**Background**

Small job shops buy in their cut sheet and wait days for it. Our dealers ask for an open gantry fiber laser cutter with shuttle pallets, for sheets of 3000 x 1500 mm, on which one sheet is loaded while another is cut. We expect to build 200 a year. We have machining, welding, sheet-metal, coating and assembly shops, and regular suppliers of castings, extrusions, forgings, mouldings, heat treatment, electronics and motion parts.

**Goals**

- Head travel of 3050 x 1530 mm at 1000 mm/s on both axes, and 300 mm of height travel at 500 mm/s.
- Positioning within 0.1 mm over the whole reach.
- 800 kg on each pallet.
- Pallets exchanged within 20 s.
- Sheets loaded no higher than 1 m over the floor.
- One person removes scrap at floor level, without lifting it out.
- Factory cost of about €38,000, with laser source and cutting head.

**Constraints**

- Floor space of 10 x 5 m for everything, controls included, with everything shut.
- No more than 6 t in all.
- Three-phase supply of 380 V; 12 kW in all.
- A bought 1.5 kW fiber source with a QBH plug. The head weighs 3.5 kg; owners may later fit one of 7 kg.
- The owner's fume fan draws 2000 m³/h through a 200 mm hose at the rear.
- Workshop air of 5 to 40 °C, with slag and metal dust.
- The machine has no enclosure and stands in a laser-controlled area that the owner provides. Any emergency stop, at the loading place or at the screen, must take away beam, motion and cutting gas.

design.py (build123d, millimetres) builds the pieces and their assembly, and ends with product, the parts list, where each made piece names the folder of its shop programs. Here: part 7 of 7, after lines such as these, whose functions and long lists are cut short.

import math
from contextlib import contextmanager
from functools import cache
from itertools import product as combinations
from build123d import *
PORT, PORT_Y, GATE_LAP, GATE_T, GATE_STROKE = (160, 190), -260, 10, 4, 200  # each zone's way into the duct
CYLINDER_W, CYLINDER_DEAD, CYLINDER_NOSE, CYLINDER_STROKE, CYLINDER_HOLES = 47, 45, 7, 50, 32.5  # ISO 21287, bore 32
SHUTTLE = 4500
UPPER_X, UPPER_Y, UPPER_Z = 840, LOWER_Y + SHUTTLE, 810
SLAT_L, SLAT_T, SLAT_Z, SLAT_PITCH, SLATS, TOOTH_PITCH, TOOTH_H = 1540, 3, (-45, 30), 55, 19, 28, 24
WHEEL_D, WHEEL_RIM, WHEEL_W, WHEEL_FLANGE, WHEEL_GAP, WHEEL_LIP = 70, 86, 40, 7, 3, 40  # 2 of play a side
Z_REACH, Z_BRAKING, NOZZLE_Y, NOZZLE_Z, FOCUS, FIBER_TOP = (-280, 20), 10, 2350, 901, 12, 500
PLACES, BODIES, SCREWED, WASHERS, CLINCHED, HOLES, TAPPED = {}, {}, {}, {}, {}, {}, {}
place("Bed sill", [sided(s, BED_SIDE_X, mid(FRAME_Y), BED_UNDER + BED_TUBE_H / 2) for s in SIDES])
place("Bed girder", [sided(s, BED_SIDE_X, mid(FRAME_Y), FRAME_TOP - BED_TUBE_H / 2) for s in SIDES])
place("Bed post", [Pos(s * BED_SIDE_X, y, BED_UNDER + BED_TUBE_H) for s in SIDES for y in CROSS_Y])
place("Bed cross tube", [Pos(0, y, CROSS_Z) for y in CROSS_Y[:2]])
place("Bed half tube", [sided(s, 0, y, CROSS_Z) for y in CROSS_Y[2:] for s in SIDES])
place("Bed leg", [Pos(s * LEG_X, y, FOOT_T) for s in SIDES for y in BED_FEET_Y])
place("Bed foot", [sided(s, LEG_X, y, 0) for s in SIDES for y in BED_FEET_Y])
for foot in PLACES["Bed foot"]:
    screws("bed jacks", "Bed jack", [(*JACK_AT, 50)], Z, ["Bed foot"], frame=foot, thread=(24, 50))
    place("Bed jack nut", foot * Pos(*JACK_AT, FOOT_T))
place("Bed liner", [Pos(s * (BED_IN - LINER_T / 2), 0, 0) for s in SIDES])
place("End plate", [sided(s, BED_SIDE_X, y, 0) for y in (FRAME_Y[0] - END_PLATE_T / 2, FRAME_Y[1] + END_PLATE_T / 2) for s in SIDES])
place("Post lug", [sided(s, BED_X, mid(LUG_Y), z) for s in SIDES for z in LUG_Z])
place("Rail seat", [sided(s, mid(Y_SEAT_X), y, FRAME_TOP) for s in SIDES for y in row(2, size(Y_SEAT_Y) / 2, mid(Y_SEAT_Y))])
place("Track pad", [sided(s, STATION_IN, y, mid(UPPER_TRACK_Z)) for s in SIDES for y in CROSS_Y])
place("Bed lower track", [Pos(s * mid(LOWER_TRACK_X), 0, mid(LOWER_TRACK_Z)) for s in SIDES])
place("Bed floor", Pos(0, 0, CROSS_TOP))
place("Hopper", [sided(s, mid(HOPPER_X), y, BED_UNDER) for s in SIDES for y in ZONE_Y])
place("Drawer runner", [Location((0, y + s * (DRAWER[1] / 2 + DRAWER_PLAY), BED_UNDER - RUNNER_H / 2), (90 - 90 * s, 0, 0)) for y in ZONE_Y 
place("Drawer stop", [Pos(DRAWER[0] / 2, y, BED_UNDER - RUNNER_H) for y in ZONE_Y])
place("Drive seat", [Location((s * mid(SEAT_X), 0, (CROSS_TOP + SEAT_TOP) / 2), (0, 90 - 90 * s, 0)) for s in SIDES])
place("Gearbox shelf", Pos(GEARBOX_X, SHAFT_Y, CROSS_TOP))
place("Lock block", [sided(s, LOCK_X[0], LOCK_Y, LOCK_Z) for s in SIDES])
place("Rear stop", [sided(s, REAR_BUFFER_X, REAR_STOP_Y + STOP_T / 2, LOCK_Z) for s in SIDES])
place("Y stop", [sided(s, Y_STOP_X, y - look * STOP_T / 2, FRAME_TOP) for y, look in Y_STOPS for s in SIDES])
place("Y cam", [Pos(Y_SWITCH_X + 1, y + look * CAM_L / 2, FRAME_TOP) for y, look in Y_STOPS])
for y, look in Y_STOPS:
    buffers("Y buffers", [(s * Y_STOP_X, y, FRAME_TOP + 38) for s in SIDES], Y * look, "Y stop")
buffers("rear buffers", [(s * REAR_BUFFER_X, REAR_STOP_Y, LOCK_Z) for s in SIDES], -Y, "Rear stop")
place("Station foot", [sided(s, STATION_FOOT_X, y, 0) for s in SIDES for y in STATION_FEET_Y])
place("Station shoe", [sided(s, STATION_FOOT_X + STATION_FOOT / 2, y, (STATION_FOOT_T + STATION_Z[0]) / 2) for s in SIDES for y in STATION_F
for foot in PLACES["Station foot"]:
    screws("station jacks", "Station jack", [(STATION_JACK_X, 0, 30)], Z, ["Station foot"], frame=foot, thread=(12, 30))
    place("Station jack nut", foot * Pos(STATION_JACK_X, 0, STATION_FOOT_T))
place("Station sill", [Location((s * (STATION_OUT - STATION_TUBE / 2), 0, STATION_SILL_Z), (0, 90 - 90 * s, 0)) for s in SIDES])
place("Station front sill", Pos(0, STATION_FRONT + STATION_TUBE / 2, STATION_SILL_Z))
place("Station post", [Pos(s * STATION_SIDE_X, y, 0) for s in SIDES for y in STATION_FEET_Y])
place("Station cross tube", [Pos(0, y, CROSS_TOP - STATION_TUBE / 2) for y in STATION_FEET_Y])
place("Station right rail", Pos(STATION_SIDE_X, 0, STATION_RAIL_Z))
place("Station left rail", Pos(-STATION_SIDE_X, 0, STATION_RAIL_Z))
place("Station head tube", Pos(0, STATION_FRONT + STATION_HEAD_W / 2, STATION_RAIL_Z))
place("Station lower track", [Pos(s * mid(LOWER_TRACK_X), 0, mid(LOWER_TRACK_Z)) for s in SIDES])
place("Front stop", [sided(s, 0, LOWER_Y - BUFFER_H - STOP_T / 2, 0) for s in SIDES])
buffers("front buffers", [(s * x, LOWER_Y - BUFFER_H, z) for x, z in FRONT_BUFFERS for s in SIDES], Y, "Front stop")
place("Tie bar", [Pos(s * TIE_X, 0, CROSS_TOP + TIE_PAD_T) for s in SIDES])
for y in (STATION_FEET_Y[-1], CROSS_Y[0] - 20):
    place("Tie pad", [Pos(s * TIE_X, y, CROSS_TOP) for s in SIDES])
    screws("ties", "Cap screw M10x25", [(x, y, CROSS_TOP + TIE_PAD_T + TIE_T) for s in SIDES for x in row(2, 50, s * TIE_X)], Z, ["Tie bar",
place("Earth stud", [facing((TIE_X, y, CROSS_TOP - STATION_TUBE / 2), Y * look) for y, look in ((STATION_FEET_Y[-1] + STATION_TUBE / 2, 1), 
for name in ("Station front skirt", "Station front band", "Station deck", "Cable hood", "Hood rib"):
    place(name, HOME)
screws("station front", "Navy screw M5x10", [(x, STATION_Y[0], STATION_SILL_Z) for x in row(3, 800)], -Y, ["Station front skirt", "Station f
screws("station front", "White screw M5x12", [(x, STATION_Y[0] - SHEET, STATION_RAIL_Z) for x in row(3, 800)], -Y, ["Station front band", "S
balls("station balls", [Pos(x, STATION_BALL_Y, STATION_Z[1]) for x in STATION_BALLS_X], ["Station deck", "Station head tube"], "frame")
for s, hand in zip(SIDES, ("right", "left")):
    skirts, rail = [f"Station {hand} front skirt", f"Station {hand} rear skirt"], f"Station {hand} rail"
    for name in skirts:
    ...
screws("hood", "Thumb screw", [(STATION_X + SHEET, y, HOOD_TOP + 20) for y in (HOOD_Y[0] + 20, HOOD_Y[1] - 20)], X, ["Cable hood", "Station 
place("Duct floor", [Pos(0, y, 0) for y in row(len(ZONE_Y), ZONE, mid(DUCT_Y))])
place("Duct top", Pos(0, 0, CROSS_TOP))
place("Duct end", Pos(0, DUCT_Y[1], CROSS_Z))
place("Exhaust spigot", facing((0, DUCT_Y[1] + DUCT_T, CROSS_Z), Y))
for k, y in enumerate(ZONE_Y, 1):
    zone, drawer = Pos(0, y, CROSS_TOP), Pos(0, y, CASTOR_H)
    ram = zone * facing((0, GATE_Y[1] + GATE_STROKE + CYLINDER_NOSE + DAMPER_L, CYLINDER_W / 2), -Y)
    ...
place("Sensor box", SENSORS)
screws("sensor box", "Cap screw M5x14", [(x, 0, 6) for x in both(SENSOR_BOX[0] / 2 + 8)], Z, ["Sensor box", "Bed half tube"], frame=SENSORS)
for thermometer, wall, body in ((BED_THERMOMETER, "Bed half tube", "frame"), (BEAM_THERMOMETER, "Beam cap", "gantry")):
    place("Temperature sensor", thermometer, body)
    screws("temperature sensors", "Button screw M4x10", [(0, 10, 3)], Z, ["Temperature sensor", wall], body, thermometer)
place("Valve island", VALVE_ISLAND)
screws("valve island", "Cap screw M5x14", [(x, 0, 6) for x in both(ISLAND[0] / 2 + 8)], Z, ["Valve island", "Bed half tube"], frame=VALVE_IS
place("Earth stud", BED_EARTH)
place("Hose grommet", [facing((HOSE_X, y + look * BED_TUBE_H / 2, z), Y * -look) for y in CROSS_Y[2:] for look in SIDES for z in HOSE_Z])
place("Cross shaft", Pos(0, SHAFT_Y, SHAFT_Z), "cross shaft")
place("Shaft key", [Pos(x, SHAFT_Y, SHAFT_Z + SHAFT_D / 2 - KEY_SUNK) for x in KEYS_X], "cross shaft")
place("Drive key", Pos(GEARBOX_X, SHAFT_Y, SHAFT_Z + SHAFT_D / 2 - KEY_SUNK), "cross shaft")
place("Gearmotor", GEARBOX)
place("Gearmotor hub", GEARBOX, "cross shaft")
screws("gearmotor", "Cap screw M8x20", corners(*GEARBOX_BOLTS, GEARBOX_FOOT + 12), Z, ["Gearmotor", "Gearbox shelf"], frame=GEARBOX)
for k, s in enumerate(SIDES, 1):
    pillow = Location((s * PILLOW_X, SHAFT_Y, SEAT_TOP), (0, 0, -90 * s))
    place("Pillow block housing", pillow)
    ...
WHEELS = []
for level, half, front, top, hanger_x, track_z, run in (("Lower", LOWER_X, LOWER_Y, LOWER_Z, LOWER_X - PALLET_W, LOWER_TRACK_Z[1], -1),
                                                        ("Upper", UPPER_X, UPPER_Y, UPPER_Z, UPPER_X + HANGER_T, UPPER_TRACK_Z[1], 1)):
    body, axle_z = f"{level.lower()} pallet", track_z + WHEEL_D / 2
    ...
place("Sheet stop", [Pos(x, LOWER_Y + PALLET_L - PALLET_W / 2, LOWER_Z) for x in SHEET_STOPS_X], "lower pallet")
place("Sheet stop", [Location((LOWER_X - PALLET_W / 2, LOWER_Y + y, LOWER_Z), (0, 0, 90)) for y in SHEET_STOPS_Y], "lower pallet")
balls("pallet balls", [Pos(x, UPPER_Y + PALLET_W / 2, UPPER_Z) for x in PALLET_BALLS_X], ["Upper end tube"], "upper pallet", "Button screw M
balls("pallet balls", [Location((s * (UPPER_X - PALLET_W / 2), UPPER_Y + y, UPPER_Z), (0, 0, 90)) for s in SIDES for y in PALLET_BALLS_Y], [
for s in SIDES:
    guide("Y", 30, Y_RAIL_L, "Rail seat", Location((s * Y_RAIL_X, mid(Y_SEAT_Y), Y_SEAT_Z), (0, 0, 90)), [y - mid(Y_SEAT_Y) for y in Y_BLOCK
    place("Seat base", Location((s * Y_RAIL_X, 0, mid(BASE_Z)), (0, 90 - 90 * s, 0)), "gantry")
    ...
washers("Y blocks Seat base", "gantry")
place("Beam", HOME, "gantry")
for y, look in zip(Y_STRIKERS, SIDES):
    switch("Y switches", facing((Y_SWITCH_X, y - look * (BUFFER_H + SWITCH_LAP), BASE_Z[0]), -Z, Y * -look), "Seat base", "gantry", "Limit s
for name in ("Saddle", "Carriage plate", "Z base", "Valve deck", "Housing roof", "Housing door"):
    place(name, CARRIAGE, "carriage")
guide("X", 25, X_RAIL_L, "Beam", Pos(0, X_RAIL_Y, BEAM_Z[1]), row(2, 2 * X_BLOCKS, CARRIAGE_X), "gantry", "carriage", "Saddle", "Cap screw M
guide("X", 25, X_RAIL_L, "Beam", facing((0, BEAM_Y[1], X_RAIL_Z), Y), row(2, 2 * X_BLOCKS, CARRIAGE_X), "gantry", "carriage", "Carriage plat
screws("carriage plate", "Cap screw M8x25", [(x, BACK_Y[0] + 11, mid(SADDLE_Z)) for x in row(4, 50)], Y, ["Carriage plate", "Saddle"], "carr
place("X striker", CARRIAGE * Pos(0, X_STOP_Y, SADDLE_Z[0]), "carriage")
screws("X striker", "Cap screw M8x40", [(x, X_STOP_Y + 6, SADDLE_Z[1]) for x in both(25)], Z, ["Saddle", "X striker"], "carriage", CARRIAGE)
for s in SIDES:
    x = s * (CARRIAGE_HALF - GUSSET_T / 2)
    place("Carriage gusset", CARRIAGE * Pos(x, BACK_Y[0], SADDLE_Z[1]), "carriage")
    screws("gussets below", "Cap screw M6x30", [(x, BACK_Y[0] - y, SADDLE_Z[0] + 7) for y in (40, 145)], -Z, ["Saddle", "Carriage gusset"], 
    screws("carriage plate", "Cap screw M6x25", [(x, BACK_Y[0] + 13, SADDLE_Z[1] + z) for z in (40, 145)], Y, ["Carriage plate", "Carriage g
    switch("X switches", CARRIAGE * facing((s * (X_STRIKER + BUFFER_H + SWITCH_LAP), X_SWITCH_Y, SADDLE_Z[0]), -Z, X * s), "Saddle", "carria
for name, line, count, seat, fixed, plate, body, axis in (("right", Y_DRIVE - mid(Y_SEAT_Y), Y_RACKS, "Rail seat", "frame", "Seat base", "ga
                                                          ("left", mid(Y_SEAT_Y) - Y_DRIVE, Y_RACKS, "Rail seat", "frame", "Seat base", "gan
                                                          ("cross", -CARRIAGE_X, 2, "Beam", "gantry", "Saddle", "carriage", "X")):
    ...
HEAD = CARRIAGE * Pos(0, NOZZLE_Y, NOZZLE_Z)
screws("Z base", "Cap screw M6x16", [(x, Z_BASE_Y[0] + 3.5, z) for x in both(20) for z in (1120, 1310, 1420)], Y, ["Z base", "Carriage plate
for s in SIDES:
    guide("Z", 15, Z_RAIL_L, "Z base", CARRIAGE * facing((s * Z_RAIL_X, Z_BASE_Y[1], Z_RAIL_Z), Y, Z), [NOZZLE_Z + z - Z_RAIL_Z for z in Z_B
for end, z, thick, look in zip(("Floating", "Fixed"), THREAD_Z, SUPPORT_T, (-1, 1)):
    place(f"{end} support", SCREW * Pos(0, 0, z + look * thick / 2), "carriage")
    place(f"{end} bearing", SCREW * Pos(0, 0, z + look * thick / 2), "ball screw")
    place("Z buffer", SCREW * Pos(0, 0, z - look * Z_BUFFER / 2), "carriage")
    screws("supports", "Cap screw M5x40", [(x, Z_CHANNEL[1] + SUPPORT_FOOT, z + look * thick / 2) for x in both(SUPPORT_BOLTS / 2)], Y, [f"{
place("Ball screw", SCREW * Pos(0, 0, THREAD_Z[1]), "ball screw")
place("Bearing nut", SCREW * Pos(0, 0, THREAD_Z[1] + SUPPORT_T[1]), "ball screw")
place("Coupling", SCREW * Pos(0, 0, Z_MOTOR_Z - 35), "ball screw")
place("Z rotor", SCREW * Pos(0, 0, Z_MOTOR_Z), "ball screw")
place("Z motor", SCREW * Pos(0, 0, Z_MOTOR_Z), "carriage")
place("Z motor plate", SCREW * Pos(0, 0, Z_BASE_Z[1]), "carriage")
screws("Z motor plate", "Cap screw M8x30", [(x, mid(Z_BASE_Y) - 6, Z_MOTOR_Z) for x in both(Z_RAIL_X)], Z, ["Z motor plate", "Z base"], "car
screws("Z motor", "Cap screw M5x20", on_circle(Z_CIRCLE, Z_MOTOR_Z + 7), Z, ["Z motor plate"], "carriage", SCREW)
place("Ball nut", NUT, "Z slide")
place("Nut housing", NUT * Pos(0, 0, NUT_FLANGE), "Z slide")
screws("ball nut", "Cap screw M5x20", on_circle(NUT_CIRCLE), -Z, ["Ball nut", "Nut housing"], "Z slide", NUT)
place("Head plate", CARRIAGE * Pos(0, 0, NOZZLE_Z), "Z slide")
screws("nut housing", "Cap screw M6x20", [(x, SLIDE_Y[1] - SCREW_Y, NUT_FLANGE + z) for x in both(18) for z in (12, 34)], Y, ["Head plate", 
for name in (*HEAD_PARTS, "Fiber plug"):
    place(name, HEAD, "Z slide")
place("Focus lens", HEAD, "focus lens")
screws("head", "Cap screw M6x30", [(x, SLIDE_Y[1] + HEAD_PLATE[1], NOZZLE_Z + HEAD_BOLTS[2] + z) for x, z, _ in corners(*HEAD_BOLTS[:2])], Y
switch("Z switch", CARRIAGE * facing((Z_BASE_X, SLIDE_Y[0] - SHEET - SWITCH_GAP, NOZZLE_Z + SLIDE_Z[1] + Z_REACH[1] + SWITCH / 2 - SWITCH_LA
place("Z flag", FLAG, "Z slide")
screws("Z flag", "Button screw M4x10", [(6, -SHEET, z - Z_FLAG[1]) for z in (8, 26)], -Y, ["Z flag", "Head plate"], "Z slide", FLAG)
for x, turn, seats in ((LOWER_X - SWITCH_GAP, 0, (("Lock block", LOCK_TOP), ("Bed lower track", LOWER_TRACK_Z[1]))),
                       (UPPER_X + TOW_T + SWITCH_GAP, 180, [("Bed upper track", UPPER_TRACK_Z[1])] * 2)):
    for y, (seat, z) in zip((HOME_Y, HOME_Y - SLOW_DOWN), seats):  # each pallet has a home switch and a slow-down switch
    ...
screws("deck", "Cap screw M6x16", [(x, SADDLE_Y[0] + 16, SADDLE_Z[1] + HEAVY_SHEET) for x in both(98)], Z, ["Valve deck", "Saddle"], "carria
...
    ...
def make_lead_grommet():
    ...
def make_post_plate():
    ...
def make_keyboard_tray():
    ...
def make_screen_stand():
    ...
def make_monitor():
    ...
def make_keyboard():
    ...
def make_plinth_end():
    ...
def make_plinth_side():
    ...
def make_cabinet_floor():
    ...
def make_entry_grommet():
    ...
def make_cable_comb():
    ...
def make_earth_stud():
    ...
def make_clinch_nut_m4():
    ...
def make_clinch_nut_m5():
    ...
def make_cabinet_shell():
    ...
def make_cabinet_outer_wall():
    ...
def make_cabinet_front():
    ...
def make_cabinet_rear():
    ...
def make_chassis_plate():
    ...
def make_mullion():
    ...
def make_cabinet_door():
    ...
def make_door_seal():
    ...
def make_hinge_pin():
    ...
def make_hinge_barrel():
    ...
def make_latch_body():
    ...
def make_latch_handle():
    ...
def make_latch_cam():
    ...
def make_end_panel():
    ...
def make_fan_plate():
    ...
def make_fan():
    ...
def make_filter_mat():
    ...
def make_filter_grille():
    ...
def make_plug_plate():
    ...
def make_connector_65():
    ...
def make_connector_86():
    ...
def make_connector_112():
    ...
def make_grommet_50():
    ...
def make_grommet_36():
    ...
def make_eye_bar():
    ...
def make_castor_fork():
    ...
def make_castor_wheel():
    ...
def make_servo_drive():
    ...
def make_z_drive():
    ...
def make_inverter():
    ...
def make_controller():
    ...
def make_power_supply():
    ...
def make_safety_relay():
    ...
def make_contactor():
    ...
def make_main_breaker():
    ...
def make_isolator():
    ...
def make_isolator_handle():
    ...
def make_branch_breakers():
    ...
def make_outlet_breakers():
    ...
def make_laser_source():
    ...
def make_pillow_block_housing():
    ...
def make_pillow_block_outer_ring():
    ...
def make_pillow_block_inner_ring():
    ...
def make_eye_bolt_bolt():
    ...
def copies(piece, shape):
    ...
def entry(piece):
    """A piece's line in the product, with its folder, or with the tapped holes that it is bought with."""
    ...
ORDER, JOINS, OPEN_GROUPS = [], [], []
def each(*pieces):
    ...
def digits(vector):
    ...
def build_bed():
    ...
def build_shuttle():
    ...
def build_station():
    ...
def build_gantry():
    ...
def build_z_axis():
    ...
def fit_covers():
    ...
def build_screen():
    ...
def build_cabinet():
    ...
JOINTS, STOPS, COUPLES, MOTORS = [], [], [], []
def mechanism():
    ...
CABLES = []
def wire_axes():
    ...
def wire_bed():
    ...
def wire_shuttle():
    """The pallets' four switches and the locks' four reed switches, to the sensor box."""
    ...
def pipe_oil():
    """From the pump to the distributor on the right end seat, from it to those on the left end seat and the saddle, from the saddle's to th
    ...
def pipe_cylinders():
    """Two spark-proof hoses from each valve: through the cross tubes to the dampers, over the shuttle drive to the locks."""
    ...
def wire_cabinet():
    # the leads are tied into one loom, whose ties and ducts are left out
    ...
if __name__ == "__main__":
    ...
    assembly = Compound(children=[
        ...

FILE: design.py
        *copies("Upper tow block", make_upper_tow_block()),  # Upper tow block
        *copies("Tow spacer", make_tow_spacer()),  # Tow spacer
        *copies("Tow keeper", make_tow_keeper()),  # Tow keeper
        *copies("Pallet wheel", make_pallet_wheel()),  # Pallet wheel
        *copies("Wheel bearing outer", make_wheel_bearing_outer()),  # Wheel bearing outer
        *copies("Wheel bearing inner", make_wheel_bearing_inner()),  # Wheel bearing inner
        *copies("Wheel circlip", make_wheel_circlip()),  # Wheel circlip
        *copies("Wheel spacer", make_wheel_spacer()),  # Wheel spacer
        *copies("Wheel axle", make_wheel_axle()),  # Wheel axle
        *copies("Cross shaft", make_cross_shaft()),  # Cross shaft
        *copies("Shaft key", make_shaft_key()),  # Shaft key
        *copies("Drive key", make_drive_key()),  # Drive key
        *copies("Gearmotor", make_gearmotor()),  # Gearmotor
        *copies("Gearmotor hub", make_gearmotor_hub()),  # Gearmotor hub
        *copies("Drive sprocket", make_drive_sprocket()),  # Drive sprocket
        *copies("Idler sprocket", make_idler_sprocket()),  # Idler sprocket
        *copies("Idler ring", make_idler_ring()),  # Idler ring
        *copies("Idler sleeve", make_idler_sleeve()),  # Idler sleeve
        *copies("Tension plate", make_tension_plate()),  # Tension plate
        *copies("Wide washer", make_wide_washer()),  # Wide washer
        *copies("Pillow washer", make_pillow_washer()),  # Pillow washer
        *copies("Tension lug", make_tension_lug()),  # Tension lug
        *copies("Chain guide", make_chain_guide()),  # Chain guide
        *copies("Guide lug", make_guide_lug()),  # Guide lug
        *copies("Tow link", make_tow_link()),  # Tow link
        *copies("Roller chain", make_roller_chain()),  # Roller chain
        *copies("Rack", make_rack()),  # Rack
        *copies("Pinion", make_pinion()),  # Pinion
        *copies("End washer", make_end_washer()),  # End washer
        *copies("Reducer housing", make_reducer_housing()),  # Reducer housing
        *copies("Reducer output", make_reducer_output()),  # Reducer output
        *copies("Reducer sun", make_reducer_sun()),  # Reducer sun
        *copies("Y motor", make_y_motor()),  # Y motor
        *copies("Y rotor", make_y_rotor()),  # Y rotor
        *copies("X motor", make_x_motor()),  # X motor
        *copies("X rotor", make_x_rotor()),  # X rotor
        *copies("Motor plate", make_motor_plate()),  # Motor plate
        *copies("Adjusting block", make_adjusting_block()),  # Adjusting block
        *copies("Y rail", make_y_rail()),  # Y rail
        *copies("Y block", make_y_block()),  # Y block
        *copies("X rail", make_x_rail()),  # X rail
        *copies("X block", make_x_block()),  # X block
        *copies("Z rail", make_z_rail()),  # Z rail
        *copies("Z block", make_z_block()),  # Z block
        *copies("Washer", make_washer()),  # Washer
        *copies("Seat base", make_seat_base()),  # Seat base
        *copies("Seat rib", make_seat_rib()),  # Seat rib
        *copies("Seat crown", make_seat_crown()),  # Seat crown
        *copies("Dowel pin", make_dowel_pin()),  # Dowel pin
        *copies("Y striker", make_y_striker()),  # Y striker
        *copies("Beam", make_beam()),  # Beam
        *copies("Beam cap", make_beam_cap()),  # Beam cap
        *copies("X stop", make_x_stop()),  # X stop
        *copies("X cam", make_x_cam()),  # X cam
        *copies("Proximity switch", make_proximity_switch()),  # Proximity switch
        *copies("Limit switch", make_limit_switch()),  # Limit switch
        *copies("Gantry apron", make_gantry_apron()),  # Gantry apron
        *copies("Right cover wall", make_right_cover_wall()),  # Right cover wall
        *copies("Right cover top", make_right_cover_top()),  # Right cover top
        *copies("Right cover panel", make_right_cover_panel()),  # Right cover panel
        *copies("Left cover wall", make_left_cover_wall()),  # Left cover wall
        *copies("Left cover top", make_left_cover_top()),  # Left cover top
        *copies("Left cover panel", make_left_cover_panel()),  # Left cover panel
        *copies("Right standoff", make_right_standoff()),  # Right standoff
        *copies("Left standoff", make_left_standoff()),  # Left standoff
        *copies("X chain tray", make_x_chain_tray()),  # X chain tray
        *copies("Tray bracket", make_tray_bracket()),  # Tray bracket
        *copies("Tray rib", make_tray_rib()),  # Tray rib
        *copies("Y chain hood", make_y_chain_hood()),  # Y chain hood
        *copies("X chain hood", make_x_chain_hood()),  # X chain hood
        *copies("Y cable chain", make_y_cable_chain()),  # Y cable chain
        *copies("X cable chain", make_x_cable_chain()),  # X cable chain
        *copies("Z cable chain", make_z_cable_chain()),  # Z cable chain
        *copies("Front bellows", make_front_bellows()),  # Front bellows
        *copies("Rear bellows", make_rear_bellows()),  # Rear bellows
        *copies("Right bellows", make_right_bellows()),  # Right bellows
        *copies("Left bellows", make_left_bellows()),  # Left bellows
        *copies("Saddle", make_saddle()),  # Saddle
        *copies("Carriage plate", make_carriage_plate()),  # Carriage plate
        *copies("Carriage gusset", make_carriage_gusset()),  # Carriage gusset
        *copies("X striker", make_x_striker()),  # X striker
        *copies("Z base", make_z_base()),  # Z base
        *copies("Z motor plate", make_z_motor_plate()),  # Z motor plate
        *copies("Nut housing", make_nut_housing()),  # Nut housing
        *copies("Head plate", make_head_plate()),  # Head plate
        *copies("Z flag", make_z_flag()),  # Z flag
        *copies("Z chain block", make_z_chain_block()),  # Z chain block
        *copies("Fixed support", make_fixed_support()),  # Fixed support
        *copies("Fixed bearing", make_fixed_bearing()),  # Fixed bearing
        *copies("Floating support", make_floating_support()),  # Floating support
        *copies("Floating bearing", make_floating_bearing()),  # Floating bearing
        *copies("Bearing nut", make_bearing_nut()),  # Bearing nut
        *copies("Z buffer", make_z_buffer()),  # Z buffer
        *copies("Ball screw", make_ball_screw()),  # Ball screw
        *copies("Ball nut", make_ball_nut()),  # Ball nut
        *copies("Coupling", make_coupling()),  # Coupling
        *copies("Z motor", make_z_motor()),  # Z motor
        *copies("Z rotor", make_z_rotor()),  # Z rotor
        *copies("Valve deck", make_valve_deck()),  # Valve deck
        *copies("Gas valve", make_gas_valve()),  # Gas valve
        *copies("Interface board", make_interface_board()),  # Interface board
        *copies("Board spacer", make_board_spacer()),  # Board spacer
        *copies("Housing roof", make_housing_roof()),  # Housing roof
        *copies("Housing right side", make_housing_right_side()),  # Housing right side
        *copies("Housing left side", make_housing_left_side()),  # Housing left side
        *copies("Housing lug", make_housing_lug()),  # Housing lug
        *copies("Housing door", make_housing_door()),  # Housing door
        *copies("Valve cap", make_valve_cap()),  # Valve cap
        *copies("Valve cap side", make_valve_cap_side()),  # Valve cap side
        *copies("Motor cap", make_motor_cap()),  # Motor cap
        *copies("Motor cap side", make_motor_cap_side()),  # Motor cap side
        *copies("Z chain bracket", make_z_chain_bracket()),  # Z chain bracket
        *copies("Head body", make_head_body()),  # Head body
        *copies("Focus lens", make_focus_lens()),  # Focus lens

        *copies("Collimator", make_collimator()),  # Collimator
        *copies("Window drawer", make_window_drawer()),  # Window drawer
        *copies("Sensor body", make_sensor_body()),  # Sensor body
        *copies("Lock ring", make_lock_ring()),  # Lock ring
        *copies("Ceramic ring", make_ceramic_ring()),  # Ceramic ring
        *copies("Nozzle", make_nozzle()),  # Nozzle
        *copies("Fiber plug", make_fiber_plug()),  # Fiber plug
        *copies("Socket plate", make_socket_plate()),  # Socket plate
        *copies("Arm socket", make_arm_socket()),  # Arm socket
        *copies("Screen arm", make_screen_arm()),  # Screen arm
        *copies("Elbow", make_elbow()),  # Elbow
        *copies("Screen post", make_screen_post()),  # Screen post
        *copies("Lead grommet", make_lead_grommet()),  # Lead grommet
        *copies("Post plate", make_post_plate()),  # Post plate
        *copies("Keyboard tray", make_keyboard_tray()),  # Keyboard tray
        *copies("Screen stand", make_screen_stand()),  # Screen stand
        *copies("Monitor", make_monitor()),  # Monitor
        *copies("Keyboard", make_keyboard()),  # Keyboard
        *copies("Plinth end", make_plinth_end()),  # Plinth end
        *copies("Plinth side", make_plinth_side()),  # Plinth side
        *copies("Cabinet floor", make_cabinet_floor()),  # Cabinet floor
        *copies("Entry grommet", make_entry_grommet()),  # Entry grommet
        *copies("Cable comb", make_cable_comb()),  # Cable comb
        *copies("Earth stud", make_earth_stud()),  # Earth stud
        *copies("Clinch nut M4", make_clinch_nut_m4()),  # Clinch nut M4
        *copies("Clinch nut M5", make_clinch_nut_m5()),  # Clinch nut M5
        *copies("Cabinet shell", make_cabinet_shell()),  # Cabinet shell
        *copies("Cabinet outer wall", make_cabinet_outer_wall()),  # Cabinet outer wall
        *copies("Cabinet front", make_cabinet_front()),  # Cabinet front
        *copies("Cabinet rear", make_cabinet_rear()),  # Cabinet rear
        *copies("Chassis plate", make_chassis_plate()),  # Chassis plate
        *copies("Mullion", make_mullion()),  # Mullion
        *copies("Cabinet door", make_cabinet_door()),  # Cabinet door
        *copies("Door seal", make_door_seal()),  # Door seal
        *copies("Hinge pin", make_hinge_pin()),  # Hinge pin
        *copies("Hinge barrel", make_hinge_barrel()),  # Hinge barrel
        *copies("Latch body", make_latch_body()),  # Latch body
        *copies("Latch handle", make_latch_handle()),  # Latch handle
        *copies("Latch cam", make_latch_cam()),  # Latch cam
        *copies("End panel", make_end_panel()),  # End panel
        *copies("Fan plate", make_fan_plate()),  # Fan plate
        *copies("Fan", make_fan()),  # Fan
        *copies("Filter mat", make_filter_mat()),  # Filter mat
        *copies("Filter grille", make_filter_grille()),  # Filter grille
        *copies("Plug plate", make_plug_plate()),  # Plug plate
        *copies("Connector 65", make_connector_65()),  # Connector 65
        *copies("Connector 86", make_connector_86()),  # Connector 86
        *copies("Connector 112", make_connector_112()),  # Connector 112
        *copies("Grommet 50", make_grommet_50()),  # Grommet 50
        *copies("Grommet 36", make_grommet_36()),  # Grommet 36
        *copies("Eye bar", make_eye_bar()),  # Eye bar
        *copies("Castor fork", make_castor_fork()),  # Castor fork
        *copies("Castor wheel", make_castor_wheel()),  # Castor wheel
        *copies("Servo drive", make_servo_drive()),  # Servo drive
        *copies("Z drive", make_z_drive()),  # Z drive
        *copies("Inverter", make_inverter()),  # Inverter
        *copies("Controller", make_controller()),  # Controller
        *copies("Power supply", make_power_supply()),  # Power supply
        *copies("Safety relay", make_safety_relay()),  # Safety relay
        *copies("Contactor", make_contactor()),  # Contactor
        *copies("Main breaker", make_main_breaker()),  # Main breaker
        *copies("Isolator", make_isolator()),  # Isolator
        *copies("Isolator handle", make_isolator_handle()),  # Isolator handle
        *copies("Branch breakers", make_branch_breakers()),  # Branch breakers
        *copies("Outlet breakers", make_outlet_breakers()),  # Outlet breakers
        *copies("Laser source", make_laser_source()),  # Laser source
        *copies("Pillow block housing", make_pillow_block_housing()),  # Pillow block housing
        *copies("Pillow block outer ring", make_pillow_block_outer_ring()),  # Pillow block outer ring
        *copies("Pillow block inner ring", make_pillow_block_inner_ring()),  # Pillow block inner ring
        *copies("Eye bolt", make_eye_bolt_bolt()),  # Eye bolt
        *copies("Button screw M4x8", make_screw("Button screw M4x8")),  # Button screw M4x8
        *copies("Button screw M4x10", make_screw("Button screw M4x10")),  # Button screw M4x10
        *copies("Button screw M5x8", make_screw("Button screw M5x8")),  # Button screw M5x8
        *copies("Button screw M5x10", make_screw("Button screw M5x10")),  # Button screw M5x10
        *copies("Button screw M5x12", make_screw("Button screw M5x12")),  # Button screw M5x12
        *copies("Button screw M6x10", make_screw("Button screw M6x10")),  # Button screw M6x10
        *copies("Cap screw M3x16", make_screw("Cap screw M3x16")),  # Cap screw M3x16
        *copies("Cap screw M3x20", make_screw("Cap screw M3x20")),  # Cap screw M3x20
        *copies("Cap screw M4x16", make_screw("Cap screw M4x16")),  # Cap screw M4x16
        *copies("Cap screw M4x20", make_screw("Cap screw M4x20")),  # Cap screw M4x20
        *copies("Cap screw M4x30", make_screw("Cap screw M4x30")),  # Cap screw M4x30
        *copies("Cap screw M5x10", make_screw("Cap screw M5x10")),  # Cap screw M5x10
        *copies("Cap screw M5x14", make_screw("Cap screw M5x14")),  # Cap screw M5x14
        *copies("Cap screw M5x20", make_screw("Cap screw M5x20")),  # Cap screw M5x20
        *copies("Cap screw M5x40", make_screw("Cap screw M5x40")),  # Cap screw M5x40
        *copies("Cap screw M5x110", make_screw("Cap screw M5x110")),  # Cap screw M5x110
        *copies("Cap screw M6x10", make_screw("Cap screw M6x10")),  # Cap screw M6x10
        *copies("Cap screw M6x12", make_screw("Cap screw M6x12")),  # Cap screw M6x12
        *copies("Cap screw M6x16", make_screw("Cap screw M6x16")),  # Cap screw M6x16
        *copies("Cap screw M6x20", make_screw("Cap screw M6x20")),  # Cap screw M6x20
        *copies("Cap screw M6x25", make_screw("Cap screw M6x25")),  # Cap screw M6x25
        *copies("Cap screw M6x30", make_screw("Cap screw M6x30")),  # Cap screw M6x30
        *copies("Cap screw M6x40", make_screw("Cap screw M6x40")),  # Cap screw M6x40
        *copies("Cap screw M6x45", make_screw("Cap screw M6x45")),  # Cap screw M6x45
        *copies("Cap screw M8x16", make_screw("Cap screw M8x16")),  # Cap screw M8x16
        *copies("Cap screw M8x20", make_screw("Cap screw M8x20")),  # Cap screw M8x20
        *copies("Cap screw M8x25", make_screw("Cap screw M8x25")),  # Cap screw M8x25
        *copies("Cap screw M8x30", make_screw("Cap screw M8x30")),  # Cap screw M8x30
        *copies("Cap screw M8x35", make_screw("Cap screw M8x35")),  # Cap screw M8x35
        *copies("Cap screw M8x40", make_screw("Cap screw M8x40")),  # Cap screw M8x40
        *copies("Cap screw M8x50", make_screw("Cap screw M8x50")),  # Cap screw M8x50
        *copies("Cap screw M8x65", make_screw("Cap screw M8x65")),  # Cap screw M8x65
        *copies("Cap screw M10x25", make_screw("Cap screw M10x25")),  # Cap screw M10x25
        *copies("Cap screw M10x35", make_screw("Cap screw M10x35")),  # Cap screw M10x35
        *copies("Cap screw M10x60", make_screw("Cap screw M10x60")),  # Cap screw M10x60
        *copies("Cap screw M14x45", make_screw("Cap screw M14x45")),  # Cap screw M14x45
        *copies("Cap screw M16x80", make_screw("Cap screw M16x80")),  # Cap screw M16x80
        *copies("Navy screw M5x10", make_screw("Navy screw M5x10")),  # Navy screw M5x10
        *copies("Navy screw M6x10", make_screw("Navy screw M6x10")),  # Navy screw M6x10
        *copies("Navy screw M6x12", make_screw("Navy screw M6x12")),  # Navy screw M6x12
        *copies("Navy screw M6x16", make_screw("Navy screw M6x16")),  # Navy screw M6x16
        *copies("Set screw M6x16", make_screw("Set screw M6x16")),  # Set screw M6x16
        *copies("Set screw M8x20", make_screw("Set screw M8x20")),  # Set screw M8x20
        *copies("Set screw M10x80", make_screw("Set screw M10x80")),  # Set screw M10x80
        *copies("White screw M4x10", make_screw("White screw M4x10")),  # White screw M4x10
        *copies("White screw M5x12", make_screw("White screw M5x12")),  # White screw M5x12
        *copies("White screw M6x12", make_screw("White screw M6x12")),  # White screw M6x12
    ])

    for stage in (build_bed, build_shuttle, build_station, build_gantry, build_z_axis, fit_covers, build_screen, build_cabinet, mechanism):
        stage()
    for leads in (wire_axes, wire_bed, wire_shuttle, pipe_oil, pipe_cylinders, wire_cabinet):
        leads()
    CUTTING = UPPER_Z + SLAT_Z[1] + 10 - NOZZLE_Z
    ROLLED = {f"wheel {k}": math.degrees(2 * SHUTTLE / WHEEL_D) * (1 if body == "upper pallet" else -1) for k, (body, _, _) in enumerate(WHEELS, 1)}
    product = {
        "name": "Open gantry fiber laser cutter with shuttle pallets",
        "yearly": 200,
        "pieces": {piece: entry(piece) for piece in PLACES},
        "bodies": BODIES,
        "joins": JOINS,
        "joints": JOINTS,
        "stops": STOPS,
        "couples": COUPLES,
        "drives": MOTORS,
        "slings": [[copy, "frame", "gantry"] for copy in each("Front bellows", "Rear bellows", "Y cable chain")]
                  + [[copy, "gantry", "carriage"] for copy in each("Right bellows", "Left bellows", "X cable chain")] + [["Z cable chain-1", "carriage", "Z slide"]],
        "tools": [{"on": "Nozzle-1", "at": digits(HEAD.position), "payload_kg": 3.5}],  # on top of the head as drawn, for a heavier one
        # Rails: 380 V 3-phase, 40 A, in 10 mm2 from the mains socket through the isolator (63 A) and the main breaker up to every branch breaker. Two contactors in series (50 A) feed
        # the four servo drives (20 A, 2.5 mm2; Y and X 5.4 A, 16 A peak; Z 1.6 A, 5.4 A peak), the laser source (16 A, 2.5 mm2; draws 9) and the inverter (10 A, 1.5 mm2; draws 5).
        # Ahead of the contactors lie the power supply's breaker (4 A) and those of the two outlets (10 A, 1.5 mm2).
        # 24 V, 15 A from the power supply: controller 2.5 A, monitor 1 A, fans 1 A, head 1.5 A, valves 1.5 A, oil pump 1.3 A, contactors 0.5 A, brake 0.3 A.
        # Servo drives 1 to 3 and the Z drive: right Y, left Y, X and Z motor, all wound for 380 V, each with a power lead (4 x 1.5; Z 4 x 0.75 and the brake's pair, from the drive's brake output) and an encoder lead.
        # Inverter: the shuttle's gear motor and its brake (7 x 1.5). Controller: drive bus, source, focus motor and height sensor, desk buttons, monitor, keyboard, both boards, oil pump, sensor box.
        # Sensor box: the pallets' switches and the locks' reed switches. The tow arm's tip trips the slow-down switch 300 before home (440 to 20 mm/s in 1 s, 230 mm) and the home switch at home.
        # The pins then go in with the brake released, and find the slot within 5.5 either way. The source fires only with both pins in, and the shuttle runs only with both out and the Z switch on.
        # Interface board 1, on the carriage: X and Z switches, gas valves. Board 2, in the cabinet: Y switches, both temperature sensors, the six air valves of dampers and locks, and their dump valve.
        # Both stop buttons lie in the safety relay's two channels. At once it opens the source's interlock (two contacts), cuts the 24 V of board 1 and of the dump valve (one),
        # so that the gas valves shut and the air cylinders vent, and has the controller brake all drives (one). After 0.5 s it drops both contactors, whose mirror contacts it watches (two),
        # and opens the safe torque off of the drives and the inverter (two). The fans hang on the power supply and draw through the filter.
        # Earth: studs of their own for mains, bed, station, plug plate and each door; gantry, carriage and cased units by the earth cores of their power leads.
        # Oxygen, nitrogen and air (6 bar) come in at the gas inlet behind the bed, and never enter the cabinet: a hose each to the manifold and to the valve island, two hoses to each cylinder.
        # Water: one chiller circuit for the source, and a warmer one of 1.8 L/min through the head and then the fiber plug. Its two long hoses are polyurethane 8 x 1.25, on push-in stems for the ports of 6.
        # Fittings are left out, and the supply hoses end at the machine, without chiller, bottles, compressor and fume fan
        "cables": CABLES,
        "carries": [{"on": [copy for copy in each("Slat") if copy in BODIES[pallet]], "newtons": 7850} for pallet in ("upper pallet", "lower pallet")],
        "spec": {"grams": 5310000, "volts": 380, "watts": 12000},  # the mass is that of the pieces as drawn, with cabinet and source
        "tolerances": {"together": [["Beam", "Seat crown"]]},
        "order": ORDER,
        "show": [{"move": {"Y": 0, "X": 0, "Z": CUTTING, "lock 1": CYLINDER_STROKE, "lock 2": CYLINDER_STROKE, "damper 2": -GATE_STROKE}, "seconds": 0.6},
                 {"move": {"X": 900, "focus": -6}, "seconds": 1.2},
                 {"move": {"Y": 1700, "damper 2": 0, "damper 3": -GATE_STROKE}, "seconds": 1.8},
                 {"move": {"X": 0}, "seconds": 1.2},
                 {"move": {"Y": 0, "damper 2": -GATE_STROKE, "damper 3": 0}, "seconds": 1.8},
                 {"move": {"Z": Z_REACH[1], "focus": 0, "lock 1": 0, "lock 2": 0, "damper 2": 0}, "seconds": 0.6},
                 {"move": {"upper pallet": -SHUTTLE, **ROLLED}, "seconds": 3}],
    }
